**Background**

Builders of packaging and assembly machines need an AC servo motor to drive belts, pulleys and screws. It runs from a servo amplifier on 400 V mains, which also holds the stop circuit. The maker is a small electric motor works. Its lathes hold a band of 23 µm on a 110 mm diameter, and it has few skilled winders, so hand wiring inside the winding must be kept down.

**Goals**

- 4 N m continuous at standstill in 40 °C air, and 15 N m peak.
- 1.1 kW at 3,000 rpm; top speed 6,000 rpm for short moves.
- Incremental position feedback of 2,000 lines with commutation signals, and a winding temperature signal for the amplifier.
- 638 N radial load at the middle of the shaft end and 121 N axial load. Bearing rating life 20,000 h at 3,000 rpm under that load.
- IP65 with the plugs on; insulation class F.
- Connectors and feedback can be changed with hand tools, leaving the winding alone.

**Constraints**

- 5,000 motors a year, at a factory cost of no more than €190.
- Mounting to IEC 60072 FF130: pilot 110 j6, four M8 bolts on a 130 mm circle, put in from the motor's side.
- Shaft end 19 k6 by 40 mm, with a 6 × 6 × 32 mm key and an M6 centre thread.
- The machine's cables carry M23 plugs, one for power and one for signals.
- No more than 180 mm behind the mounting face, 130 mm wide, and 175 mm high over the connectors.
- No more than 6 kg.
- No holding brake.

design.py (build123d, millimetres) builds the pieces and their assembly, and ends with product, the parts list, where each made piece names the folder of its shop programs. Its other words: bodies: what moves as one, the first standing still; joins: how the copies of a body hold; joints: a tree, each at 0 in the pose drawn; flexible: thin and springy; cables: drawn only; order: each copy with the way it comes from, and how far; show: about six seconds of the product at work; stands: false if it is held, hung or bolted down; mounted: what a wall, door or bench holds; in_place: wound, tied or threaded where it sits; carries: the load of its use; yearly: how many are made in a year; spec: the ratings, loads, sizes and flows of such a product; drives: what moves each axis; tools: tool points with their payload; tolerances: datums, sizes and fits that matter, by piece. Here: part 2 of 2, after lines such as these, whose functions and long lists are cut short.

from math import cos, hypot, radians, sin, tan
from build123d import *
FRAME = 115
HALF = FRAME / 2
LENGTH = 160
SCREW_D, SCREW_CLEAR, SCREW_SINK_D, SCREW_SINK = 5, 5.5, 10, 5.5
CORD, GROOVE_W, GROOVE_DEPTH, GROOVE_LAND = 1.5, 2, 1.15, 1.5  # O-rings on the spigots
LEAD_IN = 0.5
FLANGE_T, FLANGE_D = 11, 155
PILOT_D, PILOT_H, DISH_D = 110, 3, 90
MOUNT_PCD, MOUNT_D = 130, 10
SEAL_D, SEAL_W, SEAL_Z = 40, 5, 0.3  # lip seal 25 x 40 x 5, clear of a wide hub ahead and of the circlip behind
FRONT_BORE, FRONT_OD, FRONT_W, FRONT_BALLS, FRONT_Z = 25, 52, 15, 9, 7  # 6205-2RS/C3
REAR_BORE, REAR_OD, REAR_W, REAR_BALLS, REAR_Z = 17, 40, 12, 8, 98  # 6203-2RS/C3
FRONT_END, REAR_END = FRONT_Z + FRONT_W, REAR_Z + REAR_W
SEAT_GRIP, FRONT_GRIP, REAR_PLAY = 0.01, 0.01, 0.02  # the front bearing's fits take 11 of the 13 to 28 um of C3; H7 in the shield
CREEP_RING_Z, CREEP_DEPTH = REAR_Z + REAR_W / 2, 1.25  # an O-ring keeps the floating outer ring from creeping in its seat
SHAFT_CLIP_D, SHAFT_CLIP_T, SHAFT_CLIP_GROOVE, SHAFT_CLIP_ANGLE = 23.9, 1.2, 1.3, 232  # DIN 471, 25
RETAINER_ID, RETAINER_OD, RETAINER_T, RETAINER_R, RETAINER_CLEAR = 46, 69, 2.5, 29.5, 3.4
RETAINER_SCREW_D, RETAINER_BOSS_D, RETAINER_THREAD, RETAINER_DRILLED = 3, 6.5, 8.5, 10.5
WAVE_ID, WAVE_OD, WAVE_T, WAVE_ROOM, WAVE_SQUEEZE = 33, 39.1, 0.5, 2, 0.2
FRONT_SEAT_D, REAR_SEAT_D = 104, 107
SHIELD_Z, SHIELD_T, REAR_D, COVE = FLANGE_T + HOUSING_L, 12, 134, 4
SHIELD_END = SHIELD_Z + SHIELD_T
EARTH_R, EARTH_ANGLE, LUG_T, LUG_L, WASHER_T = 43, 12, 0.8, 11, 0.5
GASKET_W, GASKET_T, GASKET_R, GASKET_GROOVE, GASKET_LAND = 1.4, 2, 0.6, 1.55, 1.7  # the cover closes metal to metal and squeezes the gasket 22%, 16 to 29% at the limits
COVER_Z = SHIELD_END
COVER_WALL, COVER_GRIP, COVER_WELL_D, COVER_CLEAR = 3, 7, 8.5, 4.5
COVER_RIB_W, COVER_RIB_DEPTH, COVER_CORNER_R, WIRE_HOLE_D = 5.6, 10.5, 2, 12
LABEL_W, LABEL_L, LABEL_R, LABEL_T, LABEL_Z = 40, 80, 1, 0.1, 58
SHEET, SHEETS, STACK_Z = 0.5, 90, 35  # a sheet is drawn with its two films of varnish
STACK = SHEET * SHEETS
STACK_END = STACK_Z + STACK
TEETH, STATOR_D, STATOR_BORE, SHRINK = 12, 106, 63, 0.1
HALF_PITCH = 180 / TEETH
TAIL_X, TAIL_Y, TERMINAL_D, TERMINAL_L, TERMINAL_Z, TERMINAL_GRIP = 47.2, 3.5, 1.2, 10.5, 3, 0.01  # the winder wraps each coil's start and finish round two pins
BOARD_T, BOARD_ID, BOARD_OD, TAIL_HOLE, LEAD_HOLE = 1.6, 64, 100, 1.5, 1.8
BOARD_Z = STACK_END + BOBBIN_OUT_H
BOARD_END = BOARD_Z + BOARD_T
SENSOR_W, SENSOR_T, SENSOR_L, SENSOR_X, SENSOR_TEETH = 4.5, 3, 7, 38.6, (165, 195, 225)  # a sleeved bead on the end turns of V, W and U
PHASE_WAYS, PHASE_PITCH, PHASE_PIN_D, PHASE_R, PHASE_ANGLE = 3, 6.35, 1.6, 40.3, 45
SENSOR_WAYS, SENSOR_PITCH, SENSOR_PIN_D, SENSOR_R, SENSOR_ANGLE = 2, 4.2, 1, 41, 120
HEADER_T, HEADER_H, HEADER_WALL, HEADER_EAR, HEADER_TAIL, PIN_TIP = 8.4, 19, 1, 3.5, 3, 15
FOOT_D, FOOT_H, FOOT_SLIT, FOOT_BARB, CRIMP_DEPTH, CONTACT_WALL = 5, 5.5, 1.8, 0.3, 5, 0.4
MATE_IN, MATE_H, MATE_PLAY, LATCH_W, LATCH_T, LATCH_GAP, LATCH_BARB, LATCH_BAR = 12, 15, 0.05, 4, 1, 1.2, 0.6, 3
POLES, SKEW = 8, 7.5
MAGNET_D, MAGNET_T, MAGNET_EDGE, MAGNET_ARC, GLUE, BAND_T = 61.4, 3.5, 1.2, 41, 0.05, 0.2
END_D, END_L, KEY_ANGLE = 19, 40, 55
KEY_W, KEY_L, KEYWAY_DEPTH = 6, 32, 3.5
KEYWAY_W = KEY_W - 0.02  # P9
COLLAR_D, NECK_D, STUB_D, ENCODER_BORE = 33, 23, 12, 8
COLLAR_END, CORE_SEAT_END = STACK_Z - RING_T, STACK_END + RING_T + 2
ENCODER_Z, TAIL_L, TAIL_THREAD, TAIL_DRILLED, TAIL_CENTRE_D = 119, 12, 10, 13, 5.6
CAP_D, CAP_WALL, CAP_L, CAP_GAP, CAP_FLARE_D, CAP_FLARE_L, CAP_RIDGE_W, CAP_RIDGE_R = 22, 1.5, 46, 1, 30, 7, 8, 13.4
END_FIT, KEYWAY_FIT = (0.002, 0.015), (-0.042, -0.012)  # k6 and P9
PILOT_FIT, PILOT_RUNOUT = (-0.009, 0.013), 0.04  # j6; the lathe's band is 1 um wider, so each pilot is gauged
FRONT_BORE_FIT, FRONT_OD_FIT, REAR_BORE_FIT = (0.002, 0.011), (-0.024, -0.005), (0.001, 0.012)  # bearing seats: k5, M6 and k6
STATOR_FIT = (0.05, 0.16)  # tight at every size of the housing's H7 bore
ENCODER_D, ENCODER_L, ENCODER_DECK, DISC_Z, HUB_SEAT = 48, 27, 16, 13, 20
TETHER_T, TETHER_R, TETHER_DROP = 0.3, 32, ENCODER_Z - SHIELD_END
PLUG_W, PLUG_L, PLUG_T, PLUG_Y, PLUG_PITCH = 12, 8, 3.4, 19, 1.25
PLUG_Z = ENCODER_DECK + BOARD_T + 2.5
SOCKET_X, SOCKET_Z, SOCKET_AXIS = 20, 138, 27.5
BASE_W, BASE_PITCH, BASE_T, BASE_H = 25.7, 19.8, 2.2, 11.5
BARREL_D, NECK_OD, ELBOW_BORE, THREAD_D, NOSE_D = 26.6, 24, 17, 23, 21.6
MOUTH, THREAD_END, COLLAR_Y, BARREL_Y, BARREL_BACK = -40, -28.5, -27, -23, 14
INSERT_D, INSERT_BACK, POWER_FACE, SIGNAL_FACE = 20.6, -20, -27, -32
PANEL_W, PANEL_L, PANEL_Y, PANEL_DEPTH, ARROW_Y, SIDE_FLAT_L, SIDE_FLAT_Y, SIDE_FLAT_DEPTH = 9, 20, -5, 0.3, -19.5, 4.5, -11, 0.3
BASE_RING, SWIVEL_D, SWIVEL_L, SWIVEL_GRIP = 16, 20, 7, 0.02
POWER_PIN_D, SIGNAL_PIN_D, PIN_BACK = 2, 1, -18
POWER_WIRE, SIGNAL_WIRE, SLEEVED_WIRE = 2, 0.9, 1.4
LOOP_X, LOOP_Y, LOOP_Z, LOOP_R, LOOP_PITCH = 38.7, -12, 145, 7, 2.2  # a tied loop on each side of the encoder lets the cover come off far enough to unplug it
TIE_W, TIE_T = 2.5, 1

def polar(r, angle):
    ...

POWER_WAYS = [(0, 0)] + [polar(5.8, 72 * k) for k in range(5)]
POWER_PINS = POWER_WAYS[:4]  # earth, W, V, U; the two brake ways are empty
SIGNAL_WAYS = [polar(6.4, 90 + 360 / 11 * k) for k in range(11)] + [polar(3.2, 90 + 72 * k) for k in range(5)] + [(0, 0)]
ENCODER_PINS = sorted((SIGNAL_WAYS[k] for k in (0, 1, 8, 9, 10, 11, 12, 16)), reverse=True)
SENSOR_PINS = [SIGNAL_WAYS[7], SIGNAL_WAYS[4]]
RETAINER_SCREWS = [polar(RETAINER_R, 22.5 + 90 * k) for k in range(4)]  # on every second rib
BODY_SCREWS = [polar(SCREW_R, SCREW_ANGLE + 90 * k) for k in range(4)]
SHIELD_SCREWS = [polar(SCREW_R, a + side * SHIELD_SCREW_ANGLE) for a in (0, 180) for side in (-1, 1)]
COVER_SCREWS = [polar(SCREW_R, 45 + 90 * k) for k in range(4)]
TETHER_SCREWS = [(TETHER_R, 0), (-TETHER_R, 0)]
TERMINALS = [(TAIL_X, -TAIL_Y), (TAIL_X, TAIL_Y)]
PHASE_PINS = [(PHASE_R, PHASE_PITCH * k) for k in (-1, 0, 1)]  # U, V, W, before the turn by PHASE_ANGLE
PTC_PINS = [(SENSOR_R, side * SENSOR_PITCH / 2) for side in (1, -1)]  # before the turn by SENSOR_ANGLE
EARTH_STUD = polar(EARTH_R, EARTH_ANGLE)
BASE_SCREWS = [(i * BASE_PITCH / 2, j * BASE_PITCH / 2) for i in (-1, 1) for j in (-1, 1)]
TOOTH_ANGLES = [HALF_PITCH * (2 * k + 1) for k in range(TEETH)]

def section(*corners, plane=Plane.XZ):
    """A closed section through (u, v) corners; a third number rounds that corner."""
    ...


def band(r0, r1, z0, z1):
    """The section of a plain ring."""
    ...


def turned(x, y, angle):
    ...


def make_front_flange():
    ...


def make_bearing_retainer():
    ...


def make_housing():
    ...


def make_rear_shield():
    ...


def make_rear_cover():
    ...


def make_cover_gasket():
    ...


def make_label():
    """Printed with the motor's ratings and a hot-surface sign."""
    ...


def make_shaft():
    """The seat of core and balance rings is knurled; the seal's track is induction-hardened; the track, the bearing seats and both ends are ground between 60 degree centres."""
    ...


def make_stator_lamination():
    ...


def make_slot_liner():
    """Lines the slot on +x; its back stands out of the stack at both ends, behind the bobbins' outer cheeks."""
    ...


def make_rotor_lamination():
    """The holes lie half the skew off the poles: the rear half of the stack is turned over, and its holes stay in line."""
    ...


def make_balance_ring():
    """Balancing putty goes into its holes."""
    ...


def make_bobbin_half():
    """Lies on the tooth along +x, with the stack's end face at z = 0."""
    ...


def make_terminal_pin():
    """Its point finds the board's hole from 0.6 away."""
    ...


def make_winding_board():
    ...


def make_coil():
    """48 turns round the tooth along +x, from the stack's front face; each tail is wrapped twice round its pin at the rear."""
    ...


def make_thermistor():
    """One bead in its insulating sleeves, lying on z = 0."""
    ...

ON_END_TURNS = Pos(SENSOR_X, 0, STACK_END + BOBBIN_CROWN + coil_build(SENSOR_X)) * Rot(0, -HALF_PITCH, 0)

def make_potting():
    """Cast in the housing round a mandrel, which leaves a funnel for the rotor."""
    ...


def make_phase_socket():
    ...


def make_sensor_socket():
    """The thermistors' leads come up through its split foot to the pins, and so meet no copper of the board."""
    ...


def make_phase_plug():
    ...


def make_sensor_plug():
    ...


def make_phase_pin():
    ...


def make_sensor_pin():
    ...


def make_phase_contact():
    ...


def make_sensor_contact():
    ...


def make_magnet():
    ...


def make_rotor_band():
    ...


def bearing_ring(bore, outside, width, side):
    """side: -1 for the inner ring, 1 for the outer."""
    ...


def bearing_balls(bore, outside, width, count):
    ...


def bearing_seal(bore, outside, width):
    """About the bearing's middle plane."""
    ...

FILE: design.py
def make_front_bearing_inner():
    return bearing_ring(FRONT_BORE, FRONT_OD, FRONT_W, -1)


def make_front_bearing_outer():
    return bearing_ring(FRONT_BORE, FRONT_OD, FRONT_W, 1)


def make_front_bearing_balls():
    return bearing_balls(FRONT_BORE, FRONT_OD, FRONT_W, FRONT_BALLS)


def make_front_bearing_seal():
    return bearing_seal(FRONT_BORE, FRONT_OD, FRONT_W)


def make_rear_bearing_inner():
    return bearing_ring(REAR_BORE, REAR_OD, REAR_W, -1)


def make_rear_bearing_outer():
    return bearing_ring(REAR_BORE, REAR_OD, REAR_W, 1)


def make_rear_bearing_balls():
    return bearing_balls(REAR_BORE, REAR_OD, REAR_W, REAR_BALLS)


def make_rear_bearing_seal():
    return bearing_seal(REAR_BORE, REAR_OD, REAR_W)


def make_shaft_circlip():
    r = SHAFT_CLIP_D / 2
    eyes = [polar(r + 2.3, a) for a in (-12, 12)]
    with BuildPart() as clip:
        with BuildSketch():
            with Locations((-0.6, 0)):
                Circle(r + 2.4)
            with Locations(*eyes):
                Circle(2.1)
                Circle(1, mode=Mode.SUBTRACT)
            Circle(r, mode=Mode.SUBTRACT)
            Rectangle(2 * r, 2, align=(Align.MIN, Align.CENTER), mode=Mode.SUBTRACT)
        extrude(amount=SHAFT_CLIP_T)
    return clip.part


def make_shaft_seal():
    """From its open front at z = 0; the lip is drawn as it runs, touching the shaft."""
    lip, seat, web = (FRONT_BORE + SEAT_GRIP) / 2, (SEAL_D + SEAT_GRIP) / 2, SEAL_W - 1.2
    with BuildPart() as seal:
        revolve(section((seat, 0), (seat, SEAL_W), (lip + 1, SEAL_W), (lip, 1.7), (lip, 1.3), (lip + 1, 0.5), (lip + 2, 0.5), (lip + 2, web), (seat - 1.5, web), (seat - 1.5, 0)), Axis.Z)
    return seal.part


def make_wave_spring():
    """Three waves, 3.3 high when free: between the rear bearing and the shield they press with about 85 N."""
    rise = WAVE_ROOM + WAVE_SQUEEZE - WAVE_T
    with BuildPart() as spring:
        for start in range(0, 360, 60):
            for angle in range(start, start + 61, 10):
                with BuildSketch(Plane.XZ.rotated((0, 0, angle))):
                    with Locations((WAVE_ID / 2, rise * (1 - cos(radians(3 * angle))) / 2)):
                        Rectangle((WAVE_OD - WAVE_ID) / 2, WAVE_T, align=Align.MIN)
            loft()
    return spring.part


def make_key():
    with BuildPart() as key:
        with BuildSketch(Plane.YZ):
            SlotOverall(KEY_L, KEY_W, rotation=90)
        extrude(amount=KEY_W)
        chamfer(key.edges().filter_by(Plane.YZ), 0.3)
    return key.part


def make_shaft_cap():
    """From its closed tip at z = 0 to its flared mouth, with the ridge for the key on +x."""
    r, grip, flare, neck = CAP_D / 2, END_D / 2 - 0.02, CAP_FLARE_D / 2, CAP_L - CAP_FLARE_L
    with BuildPart() as cap:
        with BuildSketch(Plane.XZ):
            with BuildLine():
                FilletPolyline((0, 0), (r, 0), (r, neck), radius=2)
                TangentArc((r, neck), (flare, CAP_L - 1), tangent=(0, 1))
                Polyline((flare, CAP_L - 1), (flare, CAP_L), (0, CAP_L), (0, 0))
            make_face()
        revolve(axis=Axis.Z)
        with BuildSketch(Plane.XY.offset(2.5)):
            RectangleRounded(CAP_RIDGE_R, CAP_RIDGE_W, 1, align=(Align.MIN, Align.CENTER))
        extrude(amount=CAP_L - 3)
        revolve(section((0, CAP_WALL), (grip, CAP_WALL), (grip, neck + 2, 5), (flare - CAP_WALL, CAP_L), (0, CAP_L)), Axis.Z, mode=Mode.SUBTRACT)
        with BuildSketch(Plane.XY.offset(2.5 + CAP_WALL)):
            Rectangle(END_D / 2 - KEYWAY_DEPTH + KEY_W + 0.1, KEY_W + 0.1, align=(Align.MIN, Align.CENTER))
        extrude(amount=CAP_L, mode=Mode.SUBTRACT)
        Cone(1, 0.5, 0.4, align=(Align.CENTER, Align.CENTER, Align.MIN), mode=Mode.SUBTRACT)  # dimple of the gate
    return cap.part


def make_encoder_body():
    r = ENCODER_D / 2
    with BuildPart() as body:
        revolve(section((STUB_D / 2 + 0.05, 0), (r, 0), (r, ENCODER_DECK), (r - 2.5, ENCODER_DECK), (r - 2.5, DISC_Z - 2), (STUB_D / 2 + 0.05, DISC_Z - 2)), Axis.Z)
        with Locations((0, -17, DISC_Z - 3)):  # lens of the light source, under the disc's tracks
            Sphere(2.4)
    return body.part


def make_encoder_hub():
    """A hollow key in the slot of its end turns it to the commutation zero, and holds it while the centre screw is tightened."""
    r, bore = STUB_D / 2, ENCODER_BORE / 2
    with BuildPart() as hub:
        revolve(section((bore + LEAD_IN, 0), (r, 0), (r, DISC_Z - 1.5), (r + 3, DISC_Z - 1.5), (r + 3, DISC_Z), (r, DISC_Z), (r, HUB_SEAT + 4), (3.8, HUB_SEAT + 4),
                        (3.8, HUB_SEAT), (2.2, HUB_SEAT), (2.2, TAIL_L + 1), (bore, TAIL_L + 1), (bore, LEAD_IN)), Axis.Z)
        with Locations((0, 0, HUB_SEAT + 4)):
            Box(STUB_D, 2, 4, mode=Mode.SUBTRACT)
    return hub.part


def make_encoder_disc():
    with BuildPart() as disc:
        revolve(band(STUB_D / 2, ENCODER_D / 2 - 4, DISC_Z, DISC_Z + 1), Axis.Z)
    return disc.part


def make_encoder_board():
    with BuildPart() as board:
        revolve(band(9, ENCODER_D / 2 - 1.2, ENCODER_DECK, ENCODER_DECK + BOARD_T), Axis.Z)
        with Locations((0, -17, ENCODER_DECK)):  # light receiver
            Box(6, 5, 3)
        with BuildSketch(Plane.XY.offset(ENCODER_DECK + BOARD_T)):  # comparators and line driver
            with PolarLocations(16, 3, start_angle=200, angular_range=210):
                Rectangle(6, 9)
        extrude(amount=1.5)
    return board.part


def plug_face(play):
    """The encoder plug seen from its wires, with the rib that keys it."""
    w, t = PLUG_W / 2 + play, PLUG_T / 2 + play
    return section((-w, -t), (w, -t), (w, t), (1 + play, t), (1 + play, t + 0.4), (-1 - play, t + 0.4), (-1 - play, t), (-w, t))


def make_encoder_socket():
    with BuildPart() as socket:
        with Locations((0, 0.5, 0)):
            Box(PLUG_W + 2, 6, 5)
        extrude(plug_face(0), PLUG_L, dir=(0, 1, 0), mode=Mode.SUBTRACT)
    return socket.part


def make_encoder_plug():
    with BuildPart() as plug:
        extrude(plug_face(0.01), PLUG_L, dir=(0, 1, 0))
    return plug.part


def make_encoder_cap():
    r = ENCODER_D / 2
    with BuildPart() as cap:
        revolve(section((r - 1, ENCODER_DECK), (r, ENCODER_DECK), (r, ENCODER_L, 2), (STUB_D / 2 + 0.5, ENCODER_L), (STUB_D / 2 + 0.5, ENCODER_L - 1), (r - 1, ENCODER_L - 1, 1)), Axis.Z)
        with Locations((0, r, PLUG_Z)):
            Box(PLUG_W + 3, 10, 6, mode=Mode.SUBTRACT)
    return cap.part


def make_encoder_tether():
    knee, t, drop = ENCODER_D / 2 + 1.5, TETHER_T, TETHER_DROP
    with BuildPart() as tether:
        revolve(band(13, 21, -t, 0), Axis.Z)
        with BuildPart(mode=Mode.PRIVATE) as wing:
            extrude(section((15, 0), (knee + t, 0, 1.2 + t), (knee + t, t - drop, 1.2), (TETHER_R + 5, t - drop), (TETHER_R + 5, -drop), (knee, -drop, 1.2 + t), (knee, -t, 1.2), (15, -t)), 10, both=True)
            fillet(wing.edges().filter_by(Axis.Z).group_by(Axis.X)[-1], 3)
            with BuildSketch():
                SlotArc(Edge.make_three_point_arc(*[polar(TETHER_R, a) for a in (-10, 0, 10)]), 3.2)
            extrude(amount=-drop, mode=Mode.SUBTRACT)
        with PolarLocations(0, 2):
            add(wing.part)
    return tether.part


BARREL_AXIS = Axis((0, 0, SOCKET_AXIS), (0, 1, 0))
BARREL_PLANE = Plane.XY.offset(SOCKET_AXIS)


def across_barrel(y):
    """A plane across the barrel that looks out of its mouth."""
    return Plane((0, y, SOCKET_AXIS), x_dir=(1, 0, 0), z_dir=(0, -1, 0))


def make_receptacle_base():
    with BuildPart() as base:
        with BuildSketch():
            RectangleRounded(BASE_W, BASE_W, 1.5)
        extrude(amount=BASE_H)
        revolve(section((NECK_OD / 2, BASE_H), (BASE_W, BASE_H - 4), (BASE_W, BASE_H)), Axis.Z, mode=Mode.SUBTRACT)
        with BuildSketch(Plane.XY.offset(BASE_T)):
            with GridLocations(BASE_PITCH + 6, BASE_PITCH + 6, 2, 2):
                RectangleRounded(12, 12, 3)
        extrude(amount=BASE_H, mode=Mode.SUBTRACT)
        with Locations(*BASE_SCREWS):
            Hole(3.2 / 2)
        with Locations((0, 0, BASE_H)):
            CounterBoreHole(WIRE_HOLE_D / 2 + 1, SWIVEL_D / 2, SWIVEL_L)
        revolve(band(BASE_RING / 2 - 0.1, BASE_RING / 2 - 0.1 + GROOVE_W, 0, GROOVE_DEPTH), Axis.Z, mode=Mode.SUBTRACT)
    return base.part


def elbow(nose):
    """The angled shell, which swivels in its base; nose is the plain length ahead of the M23 x 1 thread."""
    r, thread, neck, swivel = BARREL_D / 2, THREAD_D / 2, NECK_OD / 2, (SWIVEL_D + SWIVEL_GRIP) / 2
    with BuildPart() as shell:
        revolve(section((0, MOUTH), (NOSE_D / 2, MOUTH), (NOSE_D / 2, MOUTH + nose), (thread, MOUTH + nose + 0.7), (thread, THREAD_END), (thread - 1, THREAD_END), (thread - 1, COLLAR_Y),
                        (r - 0.8, COLLAR_Y), (r - 0.4, COLLAR_Y + 0.4), (r - 0.4, BARREL_Y - 0.4), (r, BARREL_Y), (r, BARREL_BACK), (0, BARREL_BACK), plane=BARREL_PLANE), BARREL_AXIS)
        # The back is round about the upright axis
        revolve(section((r + 0.05, 0), (2 * r, 0), (2 * r, SOCKET_AXIS + r + 1), (r - 2.5, SOCKET_AXIS + r + 1), (r + 0.05, SOCKET_AXIS + r - 3.5)), Axis.Z, 180, mode=Mode.SUBTRACT)
        revolve(section((0, BASE_H - SWIVEL_L), (swivel, BASE_H - SWIVEL_L), (swivel, BASE_H), (neck - 0.6, BASE_H), (neck, BASE_H + 0.6), (neck, BASE_H + 5),
                        (r - 0.4, BASE_H + 6), (r - 0.4, SOCKET_AXIS + 1), (0, SOCKET_AXIS + 1)), Axis.Z)
        # Fine flutes along the top, and the flats of the quick lock in the thread
        with BuildSketch(across_barrel(BARREL_Y + 2)):
            with Locations(*[polar(r + 1.85, 90 + side * a) for side in (-1, 1) for a in range(25, 71, 9)]):
                Circle(2)
        extrude(amount=BARREL_Y, mode=Mode.SUBTRACT)
        with BuildSketch(across_barrel(THREAD_END)):
            with PolarLocations(thread + 0.5, 3, start_angle=20):
                Rectangle(2, 8)
        extrude(amount=THREAD_END - MOUTH, mode=Mode.SUBTRACT)
        # A sunk oval panel and the plug's alignment arrow on top, and a small flat on each side
        with BuildPart(mode=Mode.SUBTRACT):
            with BuildSketch(BARREL_PLANE):
                with Locations((0, PANEL_Y)):
                    SlotOverall(PANEL_L, PANEL_W, rotation=90)
                with Locations((0, ARROW_Y)):
                    RegularPolygon(2, 3, rotation=-90)
            extrude(amount=BARREL_D)
            with Locations(across_barrel(0)):
                Cylinder(r - PANEL_DEPTH, -2 * MOUTH, mode=Mode.SUBTRACT)
        with Locations(*[(side * r, SIDE_FLAT_Y, SOCKET_AXIS) for side in (-1, 1)]):
            Box(2 * SIDE_FLAT_DEPTH, SIDE_FLAT_L, r, mode=Mode.SUBTRACT)
        with Locations((0, BARREL_BACK - 5, SOCKET_AXIS + r)):  # sunk head of the lid's screw
            Cylinder(2.6, 2, mode=Mode.SUBTRACT)
            Cylinder(2.1, 1.2, align=(Align.CENTER, Align.CENTER, Align.MAX))
        with BuildSketch(Plane((0, BARREL_BACK - 5, SOCKET_AXIS + r))):
            RegularPolygon(1.1, 6)
        extrude(amount=-1.2, mode=Mode.SUBTRACT)
        revolve(section((0, MOUTH), (INSERT_D / 2, MOUTH), (INSERT_D / 2, THREAD_END - 1), (INSERT_D / 2 - 1, THREAD_END - 1), (INSERT_D / 2 - 1, INSERT_BACK), (ELBOW_BORE / 2 + 0.3, INSERT_BACK),
                        (ELBOW_BORE / 2 + 0.3, 7, 8), (0, 7), plane=BARREL_PLANE), BARREL_AXIS, mode=Mode.SUBTRACT)
        revolve(section((0, 0), (ELBOW_BORE / 2, 0), (ELBOW_BORE / 2, SOCKET_AXIS + 4, 4), (0, SOCKET_AXIS + 4)), Axis.Z, mode=Mode.SUBTRACT)
    return shell.part


def make_power_elbow():
    return elbow(3.5)


def make_signal_elbow():
    return elbow(0.2)


def make_power_insert():
    r = INSERT_D / 2
    with BuildPart() as insert:
        revolve(section((0, POWER_FACE), (r - 2, POWER_FACE), (r - 1.2, MOUTH), (r, MOUTH), (r, THREAD_END - 1), (r - 1, THREAD_END - 1), (r - 1, INSERT_BACK), (0, INSERT_BACK), plane=BARREL_PLANE), BARREL_AXIS)
        with BuildSketch(across_barrel(POWER_FACE)):  # key
            with PolarLocations(r - 2, 1, start_angle=252):
                Rectangle(1.8, 2)
        extrude(amount=POWER_FACE - MOUTH - 1)
        with BuildSketch(across_barrel(INSERT_BACK)):
            with Locations(*POWER_WAYS):
                Circle(POWER_PIN_D / 2)
        extrude(amount=INSERT_BACK - POWER_FACE, mode=Mode.SUBTRACT)
    return insert.part


def make_signal_sleeve():
    r = INSERT_D / 2
    with BuildPart() as sleeve:
        revolve(section((r - 2.3, SIGNAL_FACE - 2), (r, SIGNAL_FACE - 2), (r, THREAD_END - 1), (r - 1, THREAD_END - 1), (r - 1, INSERT_BACK), (r - 2.3, INSERT_BACK), plane=BARREL_PLANE), BARREL_AXIS)
    return sleeve.part


def make_signal_insert():
    with BuildPart() as insert:
        with BuildSketch(across_barrel(INSERT_BACK)):
            Circle(INSERT_D / 2 - 2.3)
            with Locations(*SIGNAL_WAYS):
                Circle(SIGNAL_PIN_D / 2, mode=Mode.SUBTRACT)
        extrude(amount=INSERT_BACK - SIGNAL_FACE)
    return insert.part


def contact(d, tip):
    """A pin with a round nose, and its crimp barrel behind the insert."""
    with BuildPart() as pin:
        revolve(section((0, tip), (d / 2, tip, 0.4 * d), (d / 2, INSERT_BACK), (0.75 * d, INSERT_BACK), (0.75 * d, PIN_BACK), (0, PIN_BACK), plane=Plane.XY), Axis.Y)
    return pin.part


def make_power_pin():
    return contact(POWER_PIN_D, MOUTH + 1.5)


def make_signal_pin():
    return contact(SIGNAL_PIN_D, MOUTH + 2)


def o_ring(bore, cord):
    with BuildPart() as ring:
        Torus((bore + cord) / 2, cord / 2)
    return ring.part


def make_flange_o_ring():
    return o_ring(FRONT_SEAT_D - 2 * CORD, CORD)


def make_shield_o_ring():
    return o_ring(REAR_SEAT_D - 2 * CORD, CORD)


def make_bearing_o_ring():
    return o_ring(REAR_OD - 0.5, CORD)


def make_base_o_ring():
    return o_ring(BASE_RING, CORD)


def make_thread_o_ring():
    return o_ring(THREAD_D - 2.2, CORD)


def make_cable_tie():
    with BuildPart() as tie:
        with BuildSketch():
            RectangleRounded(4 * LOOP_PITCH + 2 * TIE_T, LOOP_PITCH + 2 * TIE_T, 1.5 * TIE_T)
            with Locations((0, -LOOP_PITCH / 2)):
                Rectangle(4.5, 3.5, align=(Align.CENTER, Align.MAX))
            RectangleRounded(4 * LOOP_PITCH, LOOP_PITCH, TIE_T / 2, mode=Mode.SUBTRACT)
        extrude(amount=TIE_W / 2, both=True)
    return tie.part


def make_earth_lug():
    with BuildPart() as lug:
        with BuildSketch():
            Circle(4)
            Rectangle(3, LUG_L, align=(Align.CENTER, Align.MIN))
            Circle(4.3 / 2, mode=Mode.SUBTRACT)
        extrude(amount=LUG_T)
        with BuildSketch(Plane.XZ.offset(-LUG_L)):
            with Locations((0, 2)):
                Circle(1.7)
                Circle(0.8, mode=Mode.SUBTRACT)
        extrude(amount=5)
    return lug.part


def make_toothed_washer():
    with BuildPart() as washer:
        with BuildSketch():
            Circle(4)
            Circle(4.3 / 2, mode=Mode.SUBTRACT)
            with PolarLocations(4, 8):
                Rectangle(2, 1, mode=Mode.SUBTRACT)
        extrude(amount=WASHER_T)
    return washer.part


def cap_screw(d, length, head, key):
    """ISO 4762."""
    with BuildPart() as screw:
        revolve(section((0, -length), (0.38 * d, -length), (d / 2, 0.12 * d - length), (d / 2, 0), (head / 2, 0), (head / 2, d, d / 10), (0, d)), Axis.Z)
        with BuildSketch(Plane.XY.offset(d)):
            RegularPolygon(key / 2, 6, major_radius=False)
        extrude(amount=-0.55 * d, mode=Mode.SUBTRACT)
    return screw.part


def pan_screw(d, length, head, height):
    """ISO 7045."""
    with BuildPart() as screw:
        revolve(section((0, -length), (0.38 * d, -length), (d / 2, 0.12 * d - length), (d / 2, 0), (head / 2, 0), (head / 2, height, 0.6 * height), (0, height)), Axis.Z)
        with BuildSketch(Plane.XY.offset(height)):
            Rectangle(0.9 * d, 0.2 * d)
            Rectangle(0.2 * d, 0.9 * d)
        extrude(amount=-0.6 * height, mode=Mode.SUBTRACT)
    return screw.part


def make_retainer_screw():
    """ISO 7380."""
    r, length, head, height = RETAINER_SCREW_D / 2, 10, 5.7, 1.65
    with BuildPart() as screw:
        with BuildSketch(Plane.XZ):
            with BuildLine():
                Polyline((1.25, height), (0, height), (0, -length), (0.76 * r, -length), (r, 0.24 * r - length), (r, 0), (head / 2, 0), (head / 2, 0.25))
                RadiusArc((1.25, height), (head / 2, 0.25), 3.3)
            make_face()
        revolve(axis=Axis.Z)
        with BuildSketch(Plane.XY.offset(height)):
            RegularPolygon(2 / 2, 6, major_radius=False)
        extrude(amount=-1, mode=Mode.SUBTRACT)
    return screw.part


def make_body_screw():
    return cap_screw(SCREW_D, 16, 8.5, 4)


def make_cover_screw():
    return cap_screw(4, 16, 7, 3)


def make_encoder_screw():
    return cap_screw(4, 16, 7, 3)


def make_tether_screw():
    return cap_screw(3, 6, 5.5, 2.5)


def make_earth_screw():
    return pan_screw(4, 8, 8, 3.1)


def make_receptacle_screw():
    return pan_screw(3, 8, 5.6, 2.4)


MOTOR = Plane((0, 0, HALF), x_dir=(-1, 0, 0), z_dir=(0, 1, 0))
POWER, SIGNAL = Pos(-SOCKET_X, SOCKET_Z, FRAME), Pos(SOCKET_X, SOCKET_Z, FRAME)
OVER = Rot(180, 0, 0)
ROWS = [(STACK_Z + GLUE, KEY_ANGLE + SKEW / 2), (STACK_Z + STACK / 2 + GLUE, KEY_ANGLE - SKEW / 2)]  # of magnets: start and angle


def at(z, spot=(0, 0), turn=0):
    """A place z behind the mounting face."""
    return MOTOR.location * Pos(*spot, z) * Rot(0, 0, turn)


PHASES, SENSOR = at(BOARD_END, polar(PHASE_R, PHASE_ANGLE), PHASE_ANGLE), at(BOARD_END, polar(SENSOR_R, SENSOR_ANGLE), SENSOR_ANGLE)


if __name__ == "__main__":
    stator_lamination, rotor_lamination, bobbin_half, coil = make_stator_lamination(), make_rotor_lamination(), make_bobbin_half(), make_coil()
    magnet, rotor_band, balance_ring = make_magnet(), make_rotor_band(), make_balance_ring()
    receptacle_base, base_o_ring, thread_o_ring = make_receptacle_base(), make_base_o_ring(), make_thread_o_ring()
    power_pin, signal_pin, front_seal, rear_seal = make_power_pin(), make_signal_pin(), make_front_bearing_seal(), make_rear_bearing_seal()
    body_screw, cover_screw, tether_screw, receptacle_screw = make_body_screw(), make_cover_screw(), make_tether_screw(), make_receptacle_screw()
    slot_liner, terminal_pin, thermistor, retainer_screw, cable_tie = make_slot_liner(), make_terminal_pin(), make_thermistor(), make_retainer_screw(), make_cable_tie()
    phase_pin, phase_contact, sensor_pin, sensor_contact = make_phase_pin(), make_phase_contact(), make_sensor_pin(), make_sensor_contact()
    assembly = Compound(children=[
        at(FLANGE_T) * make_housing(),  # Housing-1
        at(0) * make_front_flange(),  # Front flange-1
        at(SHIELD_Z) * make_rear_shield(),  # Rear shield-1
        at(COVER_Z) * make_rear_cover(),  # Rear cover-1
        at(SHIELD_END - GASKET_GROOVE / 2) * make_cover_gasket(),  # Cover gasket-1
        Pos(0, LABEL_Z, FRAME) * make_label(),  # Label-1
        *[at(STACK_Z + k * SHEET) * stator_lamination for k in range(SHEETS)],  # Stator lamination
        *[at(STACK_Z, turn=a - HALF_PITCH) * slot_liner for a in TOOTH_ANGLES],  # Slot liner
        *[at(STACK_Z, turn=a) * OVER * bobbin_half for a in TOOTH_ANGLES],  # Bobbin half
        *[at(STACK_END, turn=a) * bobbin_half for a in TOOTH_ANGLES],  # Bobbin half
        *[at(STACK_Z, turn=a) * coil for a in TOOTH_ANGLES],  # Coil
        at(BOARD_Z) * make_winding_board(),  # Winding board-1
        *[at(STACK_END + TERMINAL_Z, turned(*spot, a)) * terminal_pin for a in TOOTH_ANGLES for spot in TERMINALS],  # Terminal pin
        *[at(0, turn=a) * ON_END_TURNS * thermistor for a in SENSOR_TEETH],  # Thermistor
        at(0) * make_potting(),  # Potting-1
        PHASES * make_phase_socket(),  # Phase socket-1
        *[PHASES * Pos(0, y, 0) * phase_pin for _, y in PHASE_PINS],  # Phase pin
        PHASES * Pos(0, 0, HEADER_H) * make_phase_plug(),  # Phase plug-1
        *[PHASES * Pos(0, y, HEADER_H) * phase_contact for _, y in PHASE_PINS],  # Phase contact
        SENSOR * make_sensor_socket(),  # Sensor socket-1
        *[SENSOR * Pos(0, y, 0) * sensor_pin for _, y in PTC_PINS],  # Sensor pin
        SENSOR * Pos(0, 0, HEADER_H) * make_sensor_plug(),  # Sensor plug-1
        *[SENSOR * Pos(0, y, HEADER_H) * sensor_contact for _, y in PTC_PINS],  # Sensor contact
        at(0, turn=KEY_ANGLE) * make_shaft(),  # Shaft-1
        *[at(STACK_Z + k * SHEET, turn=KEY_ANGLE) * rotor_lamination for k in range(SHEETS // 2)],  # Rotor lamination
        *[at(STACK_Z + (k + 1) * SHEET, turn=KEY_ANGLE) * OVER * rotor_lamination for k in range(SHEETS // 2, SHEETS)],  # Rotor lamination
        *[at(z, turn=a + 360 / POLES * k) * magnet for z, a in ROWS for k in range(POLES)],  # Magnet
        *[at(z, turn=a) * rotor_band for z, a in ROWS],  # Rotor band
        *[at(z, turn=KEY_ANGLE) * balance_ring for z in (COLLAR_END, STACK_END)],  # Balance ring
        at(-END_L / 2, polar(END_D / 2 - KEYWAY_DEPTH, KEY_ANGLE), KEY_ANGLE) * make_key(),  # Key-1
        at(-CAP_GAP - CAP_L, turn=KEY_ANGLE) * make_shaft_cap(),  # Shaft cap-1
        at(FRONT_Z) * make_front_bearing_inner(),  # Front bearing inner-1
        at(FRONT_Z) * make_front_bearing_outer(),  # Front bearing outer-1
        at(FRONT_Z) * make_front_bearing_balls(),  # Front bearing balls-1
        *[at(FRONT_Z + FRONT_W / 2) * side * front_seal for side in (Location(), OVER)],  # Front bearing seal
        at(REAR_Z) * make_rear_bearing_inner(),  # Rear bearing inner-1
        at(REAR_Z) * make_rear_bearing_outer(),  # Rear bearing outer-1
        at(REAR_Z) * make_rear_bearing_balls(),  # Rear bearing balls-1
        *[at(REAR_Z + REAR_W / 2) * side * rear_seal for side in (Location(), OVER)],  # Rear bearing seal
        at(FRONT_Z - SHAFT_CLIP_T, turn=SHAFT_CLIP_ANGLE) * make_shaft_circlip(),  # Shaft circlip-1
        at(SEAL_Z) * make_shaft_seal(),  # Shaft seal-1
        at(FRONT_END) * make_bearing_retainer(),  # Bearing retainer-1
        at(REAR_END) * make_wave_spring(),  # Wave spring-1
        at(FLANGE_T + GROOVE_LAND + GROOVE_W / 2) * make_flange_o_ring(),  # Flange O-ring-1
        at(SHIELD_Z - GROOVE_LAND - GROOVE_W / 2) * make_shield_o_ring(),  # Shield O-ring-1
        at(CREEP_RING_Z) * make_bearing_o_ring(),  # Bearing O-ring-1
        *[at(LOOP_Z, (side * LOOP_X, LOOP_Y - LOOP_R)) * cable_tie for side in (1, -1)],  # Cable tie
        at(ENCODER_Z) * make_encoder_body(),  # Encoder body-1
        at(ENCODER_Z) * make_encoder_hub(),  # Encoder hub-1
        at(ENCODER_Z) * make_encoder_disc(),  # Encoder disc-1
        at(ENCODER_Z) * make_encoder_board(),  # Encoder board-1
        at(ENCODER_Z) * make_encoder_cap(),  # Encoder cap-1
        at(ENCODER_Z) * make_encoder_tether(),  # Encoder tether-1
        at(ENCODER_Z + PLUG_Z, (0, PLUG_Y)) * make_encoder_socket(),  # Encoder socket-1
        at(ENCODER_Z + PLUG_Z, (0, PLUG_Y)) * make_encoder_plug(),  # Encoder plug-1
        at(SHIELD_END + LUG_T, EARTH_STUD) * make_toothed_washer(),  # Toothed washer-1
        at(SHIELD_END, EARTH_STUD, 180) * make_earth_lug(),  # Earth lug-1
        *[place * receptacle_base for place in (POWER, SIGNAL)],  # Receptacle base
        *[place * Pos(0, 0, GROOVE_DEPTH / 2) * base_o_ring for place in (POWER, SIGNAL)],  # Base O-ring
        *[place * across_barrel((THREAD_END + COLLAR_Y) / 2).location * thread_o_ring for place in (POWER, SIGNAL)],  # Thread O-ring
        POWER * make_power_elbow(),  # Power elbow-1
        POWER * make_power_insert(),  # Power insert-1
        *[POWER * Pos(u, 0, SOCKET_AXIS + v) * power_pin for u, v in POWER_PINS],  # Power pin
        SIGNAL * make_signal_elbow(),  # Signal elbow-1
        SIGNAL * make_signal_sleeve(),  # Signal sleeve-1
        SIGNAL * make_signal_insert(),  # Signal insert-1
        *[SIGNAL * Pos(u, 0, SOCKET_AXIS + v) * signal_pin for u, v in ENCODER_PINS + SENSOR_PINS],  # Signal pin
        *[at(SCREW_SINK, spot) * OVER * body_screw for spot in BODY_SCREWS],  # Body screw
        *[at(SHIELD_END - SCREW_SINK, spot) * body_screw for spot in SHIELD_SCREWS],  # Body screw
        *[at(FRONT_END + RETAINER_T, spot) * retainer_screw for spot in RETAINER_SCREWS],  # Retainer screw
        *[at(COVER_Z + COVER_GRIP, spot) * cover_screw for spot in COVER_SCREWS],  # Cover screw
        *[at(SHIELD_END + TETHER_T, spot) * tether_screw for spot in TETHER_SCREWS],  # Tether screw
        at(ENCODER_Z + HUB_SEAT) * make_encoder_screw(),  # Encoder screw-1
        at(SHIELD_END + WASHER_T + LUG_T, EARTH_STUD) * make_earth_screw(),  # Earth screw-1
        *[place * Pos(u, v, BASE_T) * receptacle_screw for place in (POWER, SIGNAL) for u, v in BASE_SCREWS],  # Receptacle screw
    ])

def copies(name, last, first=1):
    return [f"{name}-{k}" for k in range(first, last + 1)]


def put(names, way, travel):
    return {"put": [names] if isinstance(names, str) else names, "from": way, "travel": travel}


BACK, AHEAD, UP, DOWN = [0, 1, 0], [0, -1, 0], [0, 0, 1], [0, 0, -1]


def heading(x, y):
    """A direction across the shaft, from the motor's own coordinates."""
    return [-x / hypot(x, y), 0, y / hypot(x, y)]


def via(x, y, z, way):
    """A point of a wire, in the motor's own coordinates."""
    return ["stator", list(MOTOR.from_local_coords((x, y, z))), way]


def to_pin(x, pin, spread):
    """Up through the cover and round the elbow at x, to the back of a pin."""
    u, v = pin
    riser = (x - u * spread, SOCKET_Z + v * spread - 1)
    return [via(riser[0], HALF - COVER_RIB_DEPTH, riser[1], UP), via(riser[0], HALF + BASE_H + 2, riser[1], UP), via(x - u, HALF + SOCKET_AXIS + v, SOCKET_Z + PIN_BACK, AHEAD)]


def from_stator(spot):
    """Out of the back of a plug on the stator, and down."""
    z = BOARD_END + HEADER_H + MATE_H
    return [via(*spot, z - CRIMP_DEPTH, BACK), via(*spot, z, BACK), via(spot[0], spot[1] - LOOP_R, z + LOOP_R + 1, DOWN)]


def over_coils(r, angle, aside, rise=0):
    """A point of a thermistor's lead in the resin, between the end turns and the board."""
    return via(*turned(r, aside, angle), ON_END_TURNS.position.Z + SENSOR_T / 2 + rise, heading(*polar(1, angle + 90)))


def from_foot(pin, rise=0):
    """From a pin of the sensor socket down its foot, and out of the slit under the board."""
    r, y = pin
    return [via(*turned(r, y, SENSOR_ANGLE), BOARD_END + CRIMP_DEPTH, AHEAD), via(*turned(r, y / 3, SENSOR_ANGLE), BOARD_END + rise, AHEAD), over_coils(r, SENSOR_ANGLE, y / 3 + FOOT_D, rise)]


def slack(x, way, row=0):
    """A loop beside the encoder: the wire comes down, runs BACK or AHEAD through the tie, and goes up again."""
    r = LOOP_R + row
    return [via(x, LOOP_Y, LOOP_Z - r * way[1], DOWN), via(x, LOOP_Y - r, LOOP_Z, way), via(x, LOOP_Y, LOOP_Z + r * way[1], UP)]


def from_plug(x):
    """Out of the encoder's plug, over the encoder's back and into the loop."""
    y, z = PLUG_Y + PLUG_L, ENCODER_Z + PLUG_Z
    return [via(x, y, z, UP), via(x, y + LOOP_R, z + LOOP_R, BACK), via(x - 2, y, z + 2 * LOOP_R, heading(-1, -1.5)), *slack(x / PLUG_PITCH - LOOP_X, AHEAD, 0.5)]


def wire(d, colour, *points):
    return {"d": d, "finish": f"{colour} plastic", "through": list(points)}


def seat_fit(nominal, limits, drawn, z):
    """A round face at z, with its limits counted from the size as drawn."""
    return {"at": [-drawn / 2, 0, z], "size": [round(nominal + limit - drawn, 3) for limit in limits]}


STATOR_SHEETS, ROTOR_SHEETS = copies("Stator lamination", SHEETS), copies("Rotor lamination", SHEETS)
ENCODER_PARTS = [f"Encoder {part}-1" for part in ("body", "hub", "disc", "board", "cap", "tether", "socket")]
POWER_PARTS = ["Power insert-1", *copies("Power pin", len(POWER_PINS))]
SIGNAL_PARTS = ["Signal sleeve-1", "Signal insert-1", *copies("Signal pin", len(ENCODER_PINS + SENSOR_PINS))]
BEARING_PARTS = ("inner-1", "outer-1", "balls-1", "seal-1", "seal-2")
FRONT_BEARING = "deep-groove ball bearing 6205-2RS/C3, 25 x 52 x 15"
REAR_BEARING = "deep-groove ball bearing 6203-2RS/C3, 17 x 40 x 12"
ENCODER = "incremental optical encoder 48 mm, 8 mm hollow shaft, 2000 lines with 8-pole commutation, TTL 5 V 0.2 A"
POWER_UNIT = "M23 angled power connector, 6 ways, 630 V 28 A"
SIGNAL_UNIT = "M23 angled signal connector, 17 ways"
PHASE_SOCKET = "shrouded board connector, 3 pins at 6.35 mm, 600 V 19 A, 155 C"
PHASE_PLUG = "latching crimp connector, 3 ways at 6.35 mm, 600 V 19 A"
SENSOR_SOCKET = "shrouded crimp connector with a mounting foot, 2 pins at 4.2 mm, 155 C"
SENSOR_PLUG = "latching crimp connector, 2 ways at 4.2 mm"
EARTH_UNIT = "pan head screw M4x8 with captive toothed washer, DIN 6900-4"

product = {
    "name": "AC servo motor, 115 mm frame, 4 N m",
    "yearly": 5000,
    "pieces": {
        "Housing": {"folder": "housing", "material": "aluminium 6063-T6", "finish": "#26262b paint"},
        "Front flange": {"folder": "front_flange", "material": "aluminium A380", "finish": "aluminium"},
        "Rear shield": {"folder": "rear_shield", "material": "aluminium A380", "finish": "#26262b paint"},
        "Rear cover": {"folder": "rear_cover", "material": "aluminium A380", "finish": "#26262b paint"},
        "Cover gasket": {"folder": "cover_gasket", "material": "rubber FKM", "finish": "black rubber"},
        "Bearing retainer": {"folder": "bearing_retainer", "material": "structural steel S355", "finish": "zinc steel"},
        "Label": {"folder": "label", "material": "PET", "finish": "#d5d7dc plastic"},
        "Shaft": {"folder": "shaft", "material": "steel C45", "finish": "steel"},
        "Stator lamination": {"folder": "stator_lamination", "material": "electrical steel M400-50A", "finish": "steel"},
        "Rotor lamination": {"folder": "rotor_lamination", "material": "electrical steel M400-50A", "finish": "steel"},
        "Balance ring": {"folder": "balance_ring", "material": "aluminium 6061-T6", "finish": "aluminium"},
        "Bobbin half": {"folder": "bobbin_half", "material": "PPS-GF40", "finish": "#e6dfc8 plastic"},  # bears the 155 C of insulation class F
        "Winding board": {"folder": "winding_board", "material": "polyimide laminate clad like FR4", "finish": "green plastic"},
        # Wire, slot paper and banding tape are bought by the roll and formed in place; each coil, liner and band is drawn as one solid
        "Coil": {"bought": "enamelled copper magnet wire 0.75 mm, class H: 48 turns of the motor's stator winding", "material": "copper", "finish": "copper", "grams": 26},
        "Slot liner": {"bought": "aramid insulating paper 0.13 mm, class H, from the roll", "material": "aramid paper", "finish": "#efe6c4 plastic", "grams": 0.3},
        "Magnet": {"bought": "NdFeB N38UH arc magnet for a motor rotor, nickel plated", "material": "NdFeB", "finish": "nickel", "grams": 9},
        "Rotor band": {"bought": "resin-bonded glass banding tape 0.2 mm", "material": "glass fibre", "finish": "#cfd3a8 plastic", "grams": 1.5},
        "Thermistor": {"bought": "triple PTC thermistor 140 C, DIN 44082, with reinforced insulation (4 kV) on beads and sleeved leads", "finish": "blue plastic", "grams": 0.5},
        "Terminal pin": {"bought": "pointed solder terminal pin 1.2 x 10.5 with a knurled foot, tinned", "material": "brass C260", "finish": "tin", "grams": 0.1},
        "Potting": {"bought": "filled epoxy potting resin, class H, 1 W/m K", "material": "epoxy resin", "finish": "#5a3a2a plastic", "grams": 220},
        "Phase socket": {"bought": PHASE_SOCKET, "material": "PEI", "finish": "white plastic", "grams": 2.5},
        "Phase pin": {"bought": PHASE_SOCKET, "material": "brass C260", "finish": "tin", "grams": 0.3},
        "Phase plug": {"bought": PHASE_PLUG, "material": "PA6 V0", "finish": "white plastic", "grams": 4},
        "Phase contact": {"bought": PHASE_PLUG, "material": "brass C260", "finish": "tin", "grams": 0.5},
        "Sensor socket": {"bought": SENSOR_SOCKET, "material": "PEI", "finish": "white plastic", "grams": 1.3},
        "Sensor pin": {"bought": SENSOR_SOCKET, "material": "brass C260", "finish": "tin", "grams": 0.06},
        "Sensor plug": {"bought": SENSOR_PLUG, "material": "PA6 V0", "finish": "white plastic", "grams": 2},
        "Sensor contact": {"bought": SENSOR_PLUG, "material": "brass C260", "finish": "tin", "grams": 0.3},
        "Cable tie": {"bought": "heat-stabilised cable tie 2.5 x 100", "material": "PA6", "finish": "black plastic", "grams": 0.1},
        "Key": {"bought": "parallel key DIN 6885 A 6x6x32", "material": "steel C45", "finish": "steel", "grams": 9},
        "Shaft cap": {"bought": "soft protective cap for a keyed 19 mm shaft", "material": "LDPE", "finish": "#f5c530 plastic", "grams": 5},
        "Front bearing inner": {"bought": FRONT_BEARING, "material": "bearing steel 100Cr6", "finish": "steel", "grams": 41},
        "Front bearing outer": {"bought": FRONT_BEARING, "material": "bearing steel 100Cr6", "finish": "steel", "grams": 66},
        "Front bearing balls": {"bought": FRONT_BEARING, "material": "bearing steel 100Cr6", "finish": "chrome", "grams": 20},
        "Front bearing seal": {"bought": FRONT_BEARING, "material": "rubber NBR", "finish": "black rubber", "grams": 1.5},
        "Rear bearing inner": {"bought": REAR_BEARING, "material": "bearing steel 100Cr6", "finish": "steel", "grams": 19},
        "Rear bearing outer": {"bought": REAR_BEARING, "material": "bearing steel 100Cr6", "finish": "steel", "grams": 35},
        "Rear bearing balls": {"bought": REAR_BEARING, "material": "bearing steel 100Cr6", "finish": "chrome", "grams": 11},
        "Rear bearing seal": {"bought": REAR_BEARING, "material": "rubber NBR", "finish": "black rubber", "grams": 1},
        "Shaft circlip": {"bought": "circlip DIN 471 25x1.2", "material": "spring steel", "finish": "blackened steel", "grams": 2, "flexible": True},
        "Shaft seal": {"bought": "radial lip seal 25x40x5, fluorocarbon rubber", "material": "rubber FKM", "finish": "black rubber", "grams": 5},
        "Wave spring": {"bought": "wave spring washer 33x39.1x0.5 for a 6203 bearing, free height 3.3", "material": "spring steel", "finish": "blackened steel", "grams": 1.4, "flexible": True},
        "Flange O-ring": {"bought": "ORING 101x1.5", "material": "rubber FKM"},
        "Shield O-ring": {"bought": "ORING 104x1.5", "material": "rubber FKM"},
        "Bearing O-ring": {"bought": "ORING 39.5x1.5", "material": "rubber FKM"},
        "Base O-ring": {"bought": "ORING 16x1.5", "material": "rubber FKM"},
        "Thread O-ring": {"bought": "ORING 20.8x1.5", "material": "rubber FKM"},
        "Encoder body": {"bought": ENCODER, "finish": "aluminium", "grams": 58},
        "Encoder hub": {"bought": ENCODER, "finish": "steel", "grams": 15},
        "Encoder disc": {"bought": ENCODER, "finish": "dark grey plastic", "grams": 3},
        "Encoder board": {"bought": ENCODER, "finish": "green plastic", "grams": 6},
        "Encoder cap": {"bought": ENCODER, "finish": "aluminium", "grams": 8},
        "Encoder tether": {"bought": ENCODER, "finish": "stainless steel", "grams": 4},
        "Encoder socket": {"bought": ENCODER, "finish": "#e6dfc8 plastic", "grams": 0.5},
        "Encoder plug": {"bought": "keyed crimp plug, 8 ways at 1.25 mm", "material": "PA6", "finish": "white plastic", "grams": 0.5},
        "Toothed washer": {"bought": EARTH_UNIT, "material": "spring steel", "finish": "zinc steel", "grams": 0.1},
        "Earth lug": {"bought": "ring terminal DIN 46234 4-1", "material": "copper", "finish": "tin", "grams": 0.6},
        "Receptacle base": {"bought": "M23 connector swivel flange 25.7 x 25.7", "material": "zinc", "finish": "nickel", "grams": 20},
        "Power elbow": {"bought": POWER_UNIT, "material": "zinc", "finish": "nickel", "grams": 75},
        "Power insert": {"bought": POWER_UNIT, "material": "PA6-GF30 V0", "finish": "#7d1a1c plastic", "grams": 4},
        "Power pin": {"bought": POWER_UNIT, "material": "brass C360", "finish": "brass", "grams": 0.6},
        "Signal elbow": {"bought": SIGNAL_UNIT, "material": "zinc", "finish": "nickel", "grams": 75},
        "Signal sleeve": {"bought": SIGNAL_UNIT, "material": "PA6-GF30 V0", "finish": "#5d7d62 plastic", "grams": 1.5},
        "Signal insert": {"bought": SIGNAL_UNIT, "material": "PBT-GF30 V0", "finish": "#e4e4dc plastic", "grams": 3},
        "Signal pin": {"bought": SIGNAL_UNIT, "material": "brass C360", "finish": "brass", "grams": 0.15},
        # All screws but the earth screw, which has its toothed washer, go in with a medium thread locker that joins leaves out
        "Body screw": {"bought": "ISO4762 M5x16", "finish": "zinc steel"},
        "Cover screw": {"bought": "ISO4762 M4x16", "finish": "zinc steel"},
        "Encoder screw": {"bought": "ISO4762 M4x16", "finish": "zinc steel"},
        "Tether screw": {"bought": "ISO4762 M3x6", "finish": "zinc steel"},
        "Retainer screw": {"bought": "ISO7380 M3x10", "finish": "zinc steel"},
        "Earth screw": {"bought": EARTH_UNIT, "material": "steel", "finish": "zinc steel", "grams": 1.8, "threads": [{"male": True, "d": 4, "pitch": 0.7, "from": [0, 0, 0], "to": [0, 0, -8]}]},
        "Receptacle screw": {"bought": "ISO7045 M3x8", "finish": "zinc steel"},
    },
    "bodies": {
        "stator": ["Housing-1"],
        "rotor": ["Shaft-1", *ROTOR_SHEETS, *copies("Magnet", 2 * POLES), *copies("Rotor band", 2), *copies("Balance ring", 2), "Key-1", "Shaft cap-1",
                  "Front bearing inner-1", "Rear bearing inner-1", "Shaft circlip-1", "Encoder hub-1", "Encoder disc-1", "Encoder screw-1"],
    },
    "joins": [
        *[[a, b, "glue"] for sheets in (STATOR_SHEETS, ROTOR_SHEETS) for a, b in zip(sheets, sheets[1:])],  # the sheets' coat of bonding varnish, baked under pressure
        *[[sheet, "Housing-1", "press"] for sheet in STATOR_SHEETS],  # shrunk in, with the housing at 150 C
        *[["Potting-1", part, "glue"] for part in ("Housing-1", STATOR_SHEETS[0], STATOR_SHEETS[-1], "Winding board-1", "Phase socket-1", "Sensor socket-1")],
        *[[name, STATOR_SHEETS[SHEETS // 2], "glue"] for name in copies("Slot liner", TEETH)],
        *[[f"Bobbin half-{k + 1}", STATOR_SHEETS[-(k // TEETH)], "glue"] for k in range(2 * TEETH)],
        *[[f"Coil-{k % TEETH + 1}", f"Bobbin half-{k + 1}", "glue"] for k in range(2 * TEETH)],
        *[[f"Terminal pin-{k + 1}", f"Bobbin half-{TEETH + k // 2 + 1}", "press"] for k in range(2 * TEETH)],
        *[[f"Terminal pin-{k + 1}", part, "solder"] for k in range(2 * TEETH) for part in (f"Coil-{k // 2 + 1}", "Winding board-1")],
        *[[f"Thermistor-{k + 1}", f"Coil-{TOOTH_ANGLES.index(a) + 1}", "glue"] for k, a in enumerate(SENSOR_TEETH)],
        *[[pin, "Winding board-1", "solder"] for pin in copies("Phase pin", PHASE_WAYS)],
        ["Sensor socket-1", "Winding board-1", "snap"],
        ["Phase plug-1", "Phase socket-1", "snap"],
        ["Sensor plug-1", "Sensor socket-1", "snap"],
        *[[part, "Shaft-1", "press"] for part in ROTOR_SHEETS + copies("Balance ring", 2)],  # on the knurl
        *[[f"Magnet-{k + 1}", ROTOR_SHEETS[SHEETS // 4 + SHEETS // 2 * (k // POLES)], "glue"] for k in range(2 * POLES)],
        *[[f"Magnet-{k + 1}", f"Rotor band-{k // POLES + 1}", "glue"] for k in range(2 * POLES)],
        *[[part, "Shaft-1", "press"] for part in ("Front bearing inner-1", "Rear bearing inner-1", "Key-1", "Shaft cap-1")],
        ["Front bearing outer-1", "Front flange-1", "press"],
        ["Shaft seal-1", "Front flange-1", "press"],
        *[["Bearing O-ring-1", part, "press"] for part in ("Rear shield-1", "Rear bearing outer-1")],  # squeezed 17% between them; the outer ring can still slide along the axis
        ["Encoder plug-1", "Encoder socket-1", "press"],  # a friction lock that pulls out by hand
        ["Power elbow-1", "Receptacle base-1", "press"],
        ["Signal elbow-1", "Receptacle base-2", "press"],
        ["Label-1", "Housing-1", "glue"],
    ],
    "joints": [{"name": "shaft", "type": "hinge", "on": "stator", "moves": "rotor", "at": [0, FRONT_Z + FRONT_W / 2, HALF], "axis": BACK}],
    "drives": [{"joint": "shaft", "by": ["Coil-1", "Magnet-1"], "rated": 4, "peak": 15, "speed": 6000 * 6, "brake": False}],
    "tools": [{"on": "Shaft-1", "at": [0, -END_L / 2, HALF], "payload_kg": 65}],
    # Rails, all from the servo amplifier, which also holds the stop circuit:
    #   U, V, W  to 400 V, 55 V/krpm; 4 N m takes 4.4 A cold and 4.8 A hot, 15 N m 21 A hot for 2 s: power pins - 1 mm2 ETFE leads - phase plug and socket - winding board - terminal pins - four coils a phase, in star
    #   earth    middle power pin - 1 mm2 lead - lug and screw on the rear shield
    #   5 V      0.2 A: signal pins - plug - encoder, which returns A, B and Z as three pairs, with the commutation state at power-up
    #   PTC      amplifier's thermal input - two signal pins - sensor plug and socket - three beads in series, one on each phase
    "cables": [
        *[wire(POWER_WIRE, colour, *from_stator(turned(*spot, PHASE_ANGLE)), *slack(LOOP_X + LOOP_PITCH * (0.5 - k), BACK), *to_pin(SOCKET_X, pin, 0.6))
          for k, (colour, spot, pin) in enumerate(zip(("red", "white", "blue"), PHASE_PINS, POWER_PINS[:0:-1]))],
        wire(POWER_WIRE, "#8fbf26", via(EARTH_STUD[0], EARTH_STUD[1] - LUG_L, SHIELD_END + 2, DOWN),
             *slack(LOOP_X + 1.5 * LOOP_PITCH, BACK)[1:], *to_pin(SOCKET_X, POWER_PINS[0], 0.6)),
        *[wire(SIGNAL_WIRE, colour, *from_plug((k - 3.5) * PLUG_PITCH), *to_pin(-SOCKET_X, pin, 0.6))
          for k, (colour, pin) in enumerate(zip(("red", "black", "blue", "purple", "green", "brown", "yellow", "orange"), ENCODER_PINS))],
        *[wire(SIGNAL_WIRE, "white", *from_stator(turned(*spot, SENSOR_ANGLE)), *slack(-LOOP_X - side, BACK, -0.5), *to_pin(-SOCKET_X, pin, 0.6))
          for side, spot, pin in zip((1, -1), PTC_PINS, SENSOR_PINS)],
        # In the resin: from bead to bead, and back outside them
        wire(SLEEVED_WIRE, "white", *from_foot(PTC_PINS[1]), over_coils(SENSOR_X - 1, SENSOR_TEETH[0], -SENSOR_L / 2)),
        *[wire(SLEEVED_WIRE, "yellow", over_coils(SENSOR_X - 1, a, SENSOR_L / 2), over_coils(SENSOR_X - 1, b, -SENSOR_L / 2)) for a, b in zip(SENSOR_TEETH, SENSOR_TEETH[1:])],
        wire(SLEEVED_WIRE, "blue", *from_foot(PTC_PINS[0], SLEEVED_WIRE), *[over_coils(SENSOR_R + 1, a, 0, 1) for a in SENSOR_TEETH[:-1]],
             over_coils(SENSOR_X + 0.6, SENSOR_TEETH[-1], -SENSOR_L / 2, 0.3)),
    ],
    "order": [
        {"put": ["Housing-1"]},
        {"group": "wound stator", "steps": [
            {"put": STATOR_SHEETS[:1]},
            *[put(sheet, BACK, 5) for sheet in STATOR_SHEETS[1:]],
            put(copies("Slot liner", TEETH), BACK, 55),
            put(copies("Bobbin half", TEETH), AHEAD, 30),
            put(copies("Bobbin half", 2 * TEETH, TEETH + 1), BACK, 30),
            put(copies("Terminal pin", 2 * TEETH), BACK, 15),
            {"put": copies("Coil", TEETH), "in_place": "wound"},
            put(copies("Thermistor", len(SENSOR_TEETH)), BACK, 30),
            {"group": "board", "steps": [
                {"put": ["Winding board-1"]},
                put(["Phase socket-1", *copies("Phase pin", PHASE_WAYS)], BACK, 10),
                put(["Sensor socket-1", *copies("Sensor pin", SENSOR_WAYS)], BACK, 10),
            ]},
            put("@board", BACK, 15),
        ]},
        # The mandrel carries the stack by its slot openings and is clocked to the housing's flats; the shield's windows allow 2 degrees each way
        put("@wound stator", BACK, 90),
        {"put": ["Potting-1"], "in_place": "poured"},
        # Front end up: the wave spring lies on its seat by its weight until the rotor is in
        {"group": "shield", "steps": [
            {"put": ["Rear shield-1"]},
            put("Shield O-ring-1", AHEAD, 15),
            put("Wave spring-1", AHEAD, 25),
            put("Bearing O-ring-1", AHEAD, 15),
        ]},
        put("@shield", BACK, 45),
        put(copies("Body screw", 8, 5), BACK, 30),
        {"group": "rotor", "steps": [
            {"put": ["Shaft-1"]},
            put("Balance ring-1", BACK, 105),
            {"group": "rotor core", "steps": [{"put": ROTOR_SHEETS[:1]}, *[put(sheet, BACK, 5) for sheet in ROTOR_SHEETS[1:]]]},
            put("@rotor core", BACK, 100),
            put("Balance ring-2", BACK, 55),
            put(copies("Magnet", POLES), AHEAD, 100),
            put(copies("Magnet", 2 * POLES, POLES + 1), BACK, 80),
            {"put": ["Rotor band-1"], "in_place": "wound"},
            {"put": ["Rotor band-2"], "in_place": "wound"},
            put([f"Rear bearing {part}" for part in BEARING_PARTS], BACK, 40),
            {"group": "drive end", "steps": [
                {"put": ["Front flange-1"]},
                put([f"Front bearing {part}" for part in BEARING_PARTS], BACK, 30),
                put("Bearing retainer-1", BACK, 15),
                put(copies("Retainer screw", 4), BACK, 20),
                put("Flange O-ring-1", BACK, 20),
            ]},
            put("@drive end", AHEAD, 75),
            put("Shaft circlip-1", AHEAD, 55),
            put("Shaft seal-1", AHEAD, 50),
        ]},
        # The rotor is lowered between its two centres, against the magnets' pull: the lower quill runs in the shield's 20 mm bore, which is true to the bearing seat
        put("@rotor", AHEAD, 130),
        put(copies("Body screw", 4), AHEAD, 30),
        put(ENCODER_PARTS, BACK, 30),
        put(copies("Tether screw", 2), BACK, 45),
        # Phasing: direct current from U to V and W holds the rotor, the hub is turned to the index and screwed tight, and the tether's slots trim the rest; then a line is engraved across the shaft's shoulder and the flange
        put("Encoder screw-1", BACK, 30),
        # The cover is wired on the bench, open side up
        {"group": "wired cover", "steps": [
            {"put": ["Rear cover-1"]},
            put(copies("Base O-ring", 2), UP, 15),
            put(copies("Receptacle base", 2), UP, 20),
            put(copies("Receptacle screw", 8), UP, 25),
            put(["Power elbow-1", "Signal elbow-1"], UP, 20),
            # Each insert goes in at the mouth with its pins crimped and its leads first; their far contacts then click into the plugs
            put(POWER_PARTS, AHEAD, 30),
            put(SIGNAL_PARTS, AHEAD, 30),
            put(copies("Thread O-ring", 2), AHEAD, 20),
        ]},
        put("Cover gasket-1", BACK, 40),
        # With the cover held beside the motor, its earth lead and its three plugs go on
        put("Earth lug-1", BACK, 20),
        put(["Earth screw-1", "Toothed washer-1"], BACK, 25),
        put(["Phase plug-1", *copies("Phase contact", PHASE_WAYS)], BACK, 40),
        put(["Sensor plug-1", *copies("Sensor contact", SENSOR_WAYS)], BACK, 40),
        put("Encoder plug-1", UP, 45),
        {"put": copies("Cable tie", 2), "in_place": "tied"},
        put("@wired cover", BACK, 65),
        put(copies("Cover screw", 4), BACK, 60),
        put("Label-1", UP, 10),
        put("Key-1", heading(*polar(1, KEY_ANGLE)), 20),
        put("Shaft cap-1", AHEAD, 50),
    ],
    "show": [{"move": {"shaft": 90}, "seconds": 0.7}, {"move": {"shaft": 180}, "seconds": 0.7}, {"move": {"shaft": -180}, "seconds": 1.6},
             {"move": {"shaft": 1080}, "seconds": 3, "steady": True}],
    "carries": [{"on": ["Shaft-1"], "newtons": 638}],
    "stands": False,  # it lies steady on its flat, but runs only when bolted on by its flange
    "mounted": ["Front flange-1"],
    "tolerances": {
        "Shaft": {"features": [seat_fit(END_D, END_FIT, END_D + SEAT_GRIP, -END_L / 2),
                               seat_fit(FRONT_BORE, FRONT_BORE_FIT, FRONT_BORE + SEAT_GRIP, FRONT_Z + FRONT_W / 2),
                               seat_fit(REAR_BORE, REAR_BORE_FIT, REAR_BORE + SEAT_GRIP, REAR_Z + REAR_W / 2),
                               {**seat_fit(KEY_W, KEYWAY_FIT, KEYWAY_W, 0), "at": [(END_D - KEYWAY_DEPTH) / 2, 0, (KEY_L - END_L) / 2]}]},
        "Front flange": {"features": [{**seat_fit(PILOT_D, PILOT_FIT, PILOT_D, -PILOT_H / 2), "position": PILOT_RUNOUT},
                                      seat_fit(FRONT_OD, FRONT_OD_FIT, FRONT_OD - FRONT_GRIP, FRONT_Z + FRONT_W / 2)]},
        "Stator lamination": {"features": [seat_fit(STATOR_D, STATOR_FIT, STATOR_D + SHRINK, SHEET / 2)]},
    },
    "spec": {
        "size": [FRAME, LENGTH + CAP_GAP + CAP_L, FRAME + SOCKET_AXIS + BARREL_D / 2],
        "grams": 5000,
        "volts": 400, "watts": 1100,  # the amplifier's highest output, whose current it limits, and the shaft's power at 3,000 rpm
        "ip": 65,  # with plugs on
        "mates": [["Front flange-1", f"PCD {MOUNT_PCD}"], ["Shaft-1", "M6"]],
        "loads": [{"joint": "shaft", "newton_metres": 15}, {"on": "Shaft-1", "newtons": 638, "way": [0, 0, -1], "at": [0, -END_L / 2, HALF]},
                  {"on": "Shaft-1", "newtons": 121, "way": BACK, "at": [0, -END_L, HALF]}],
    },
}
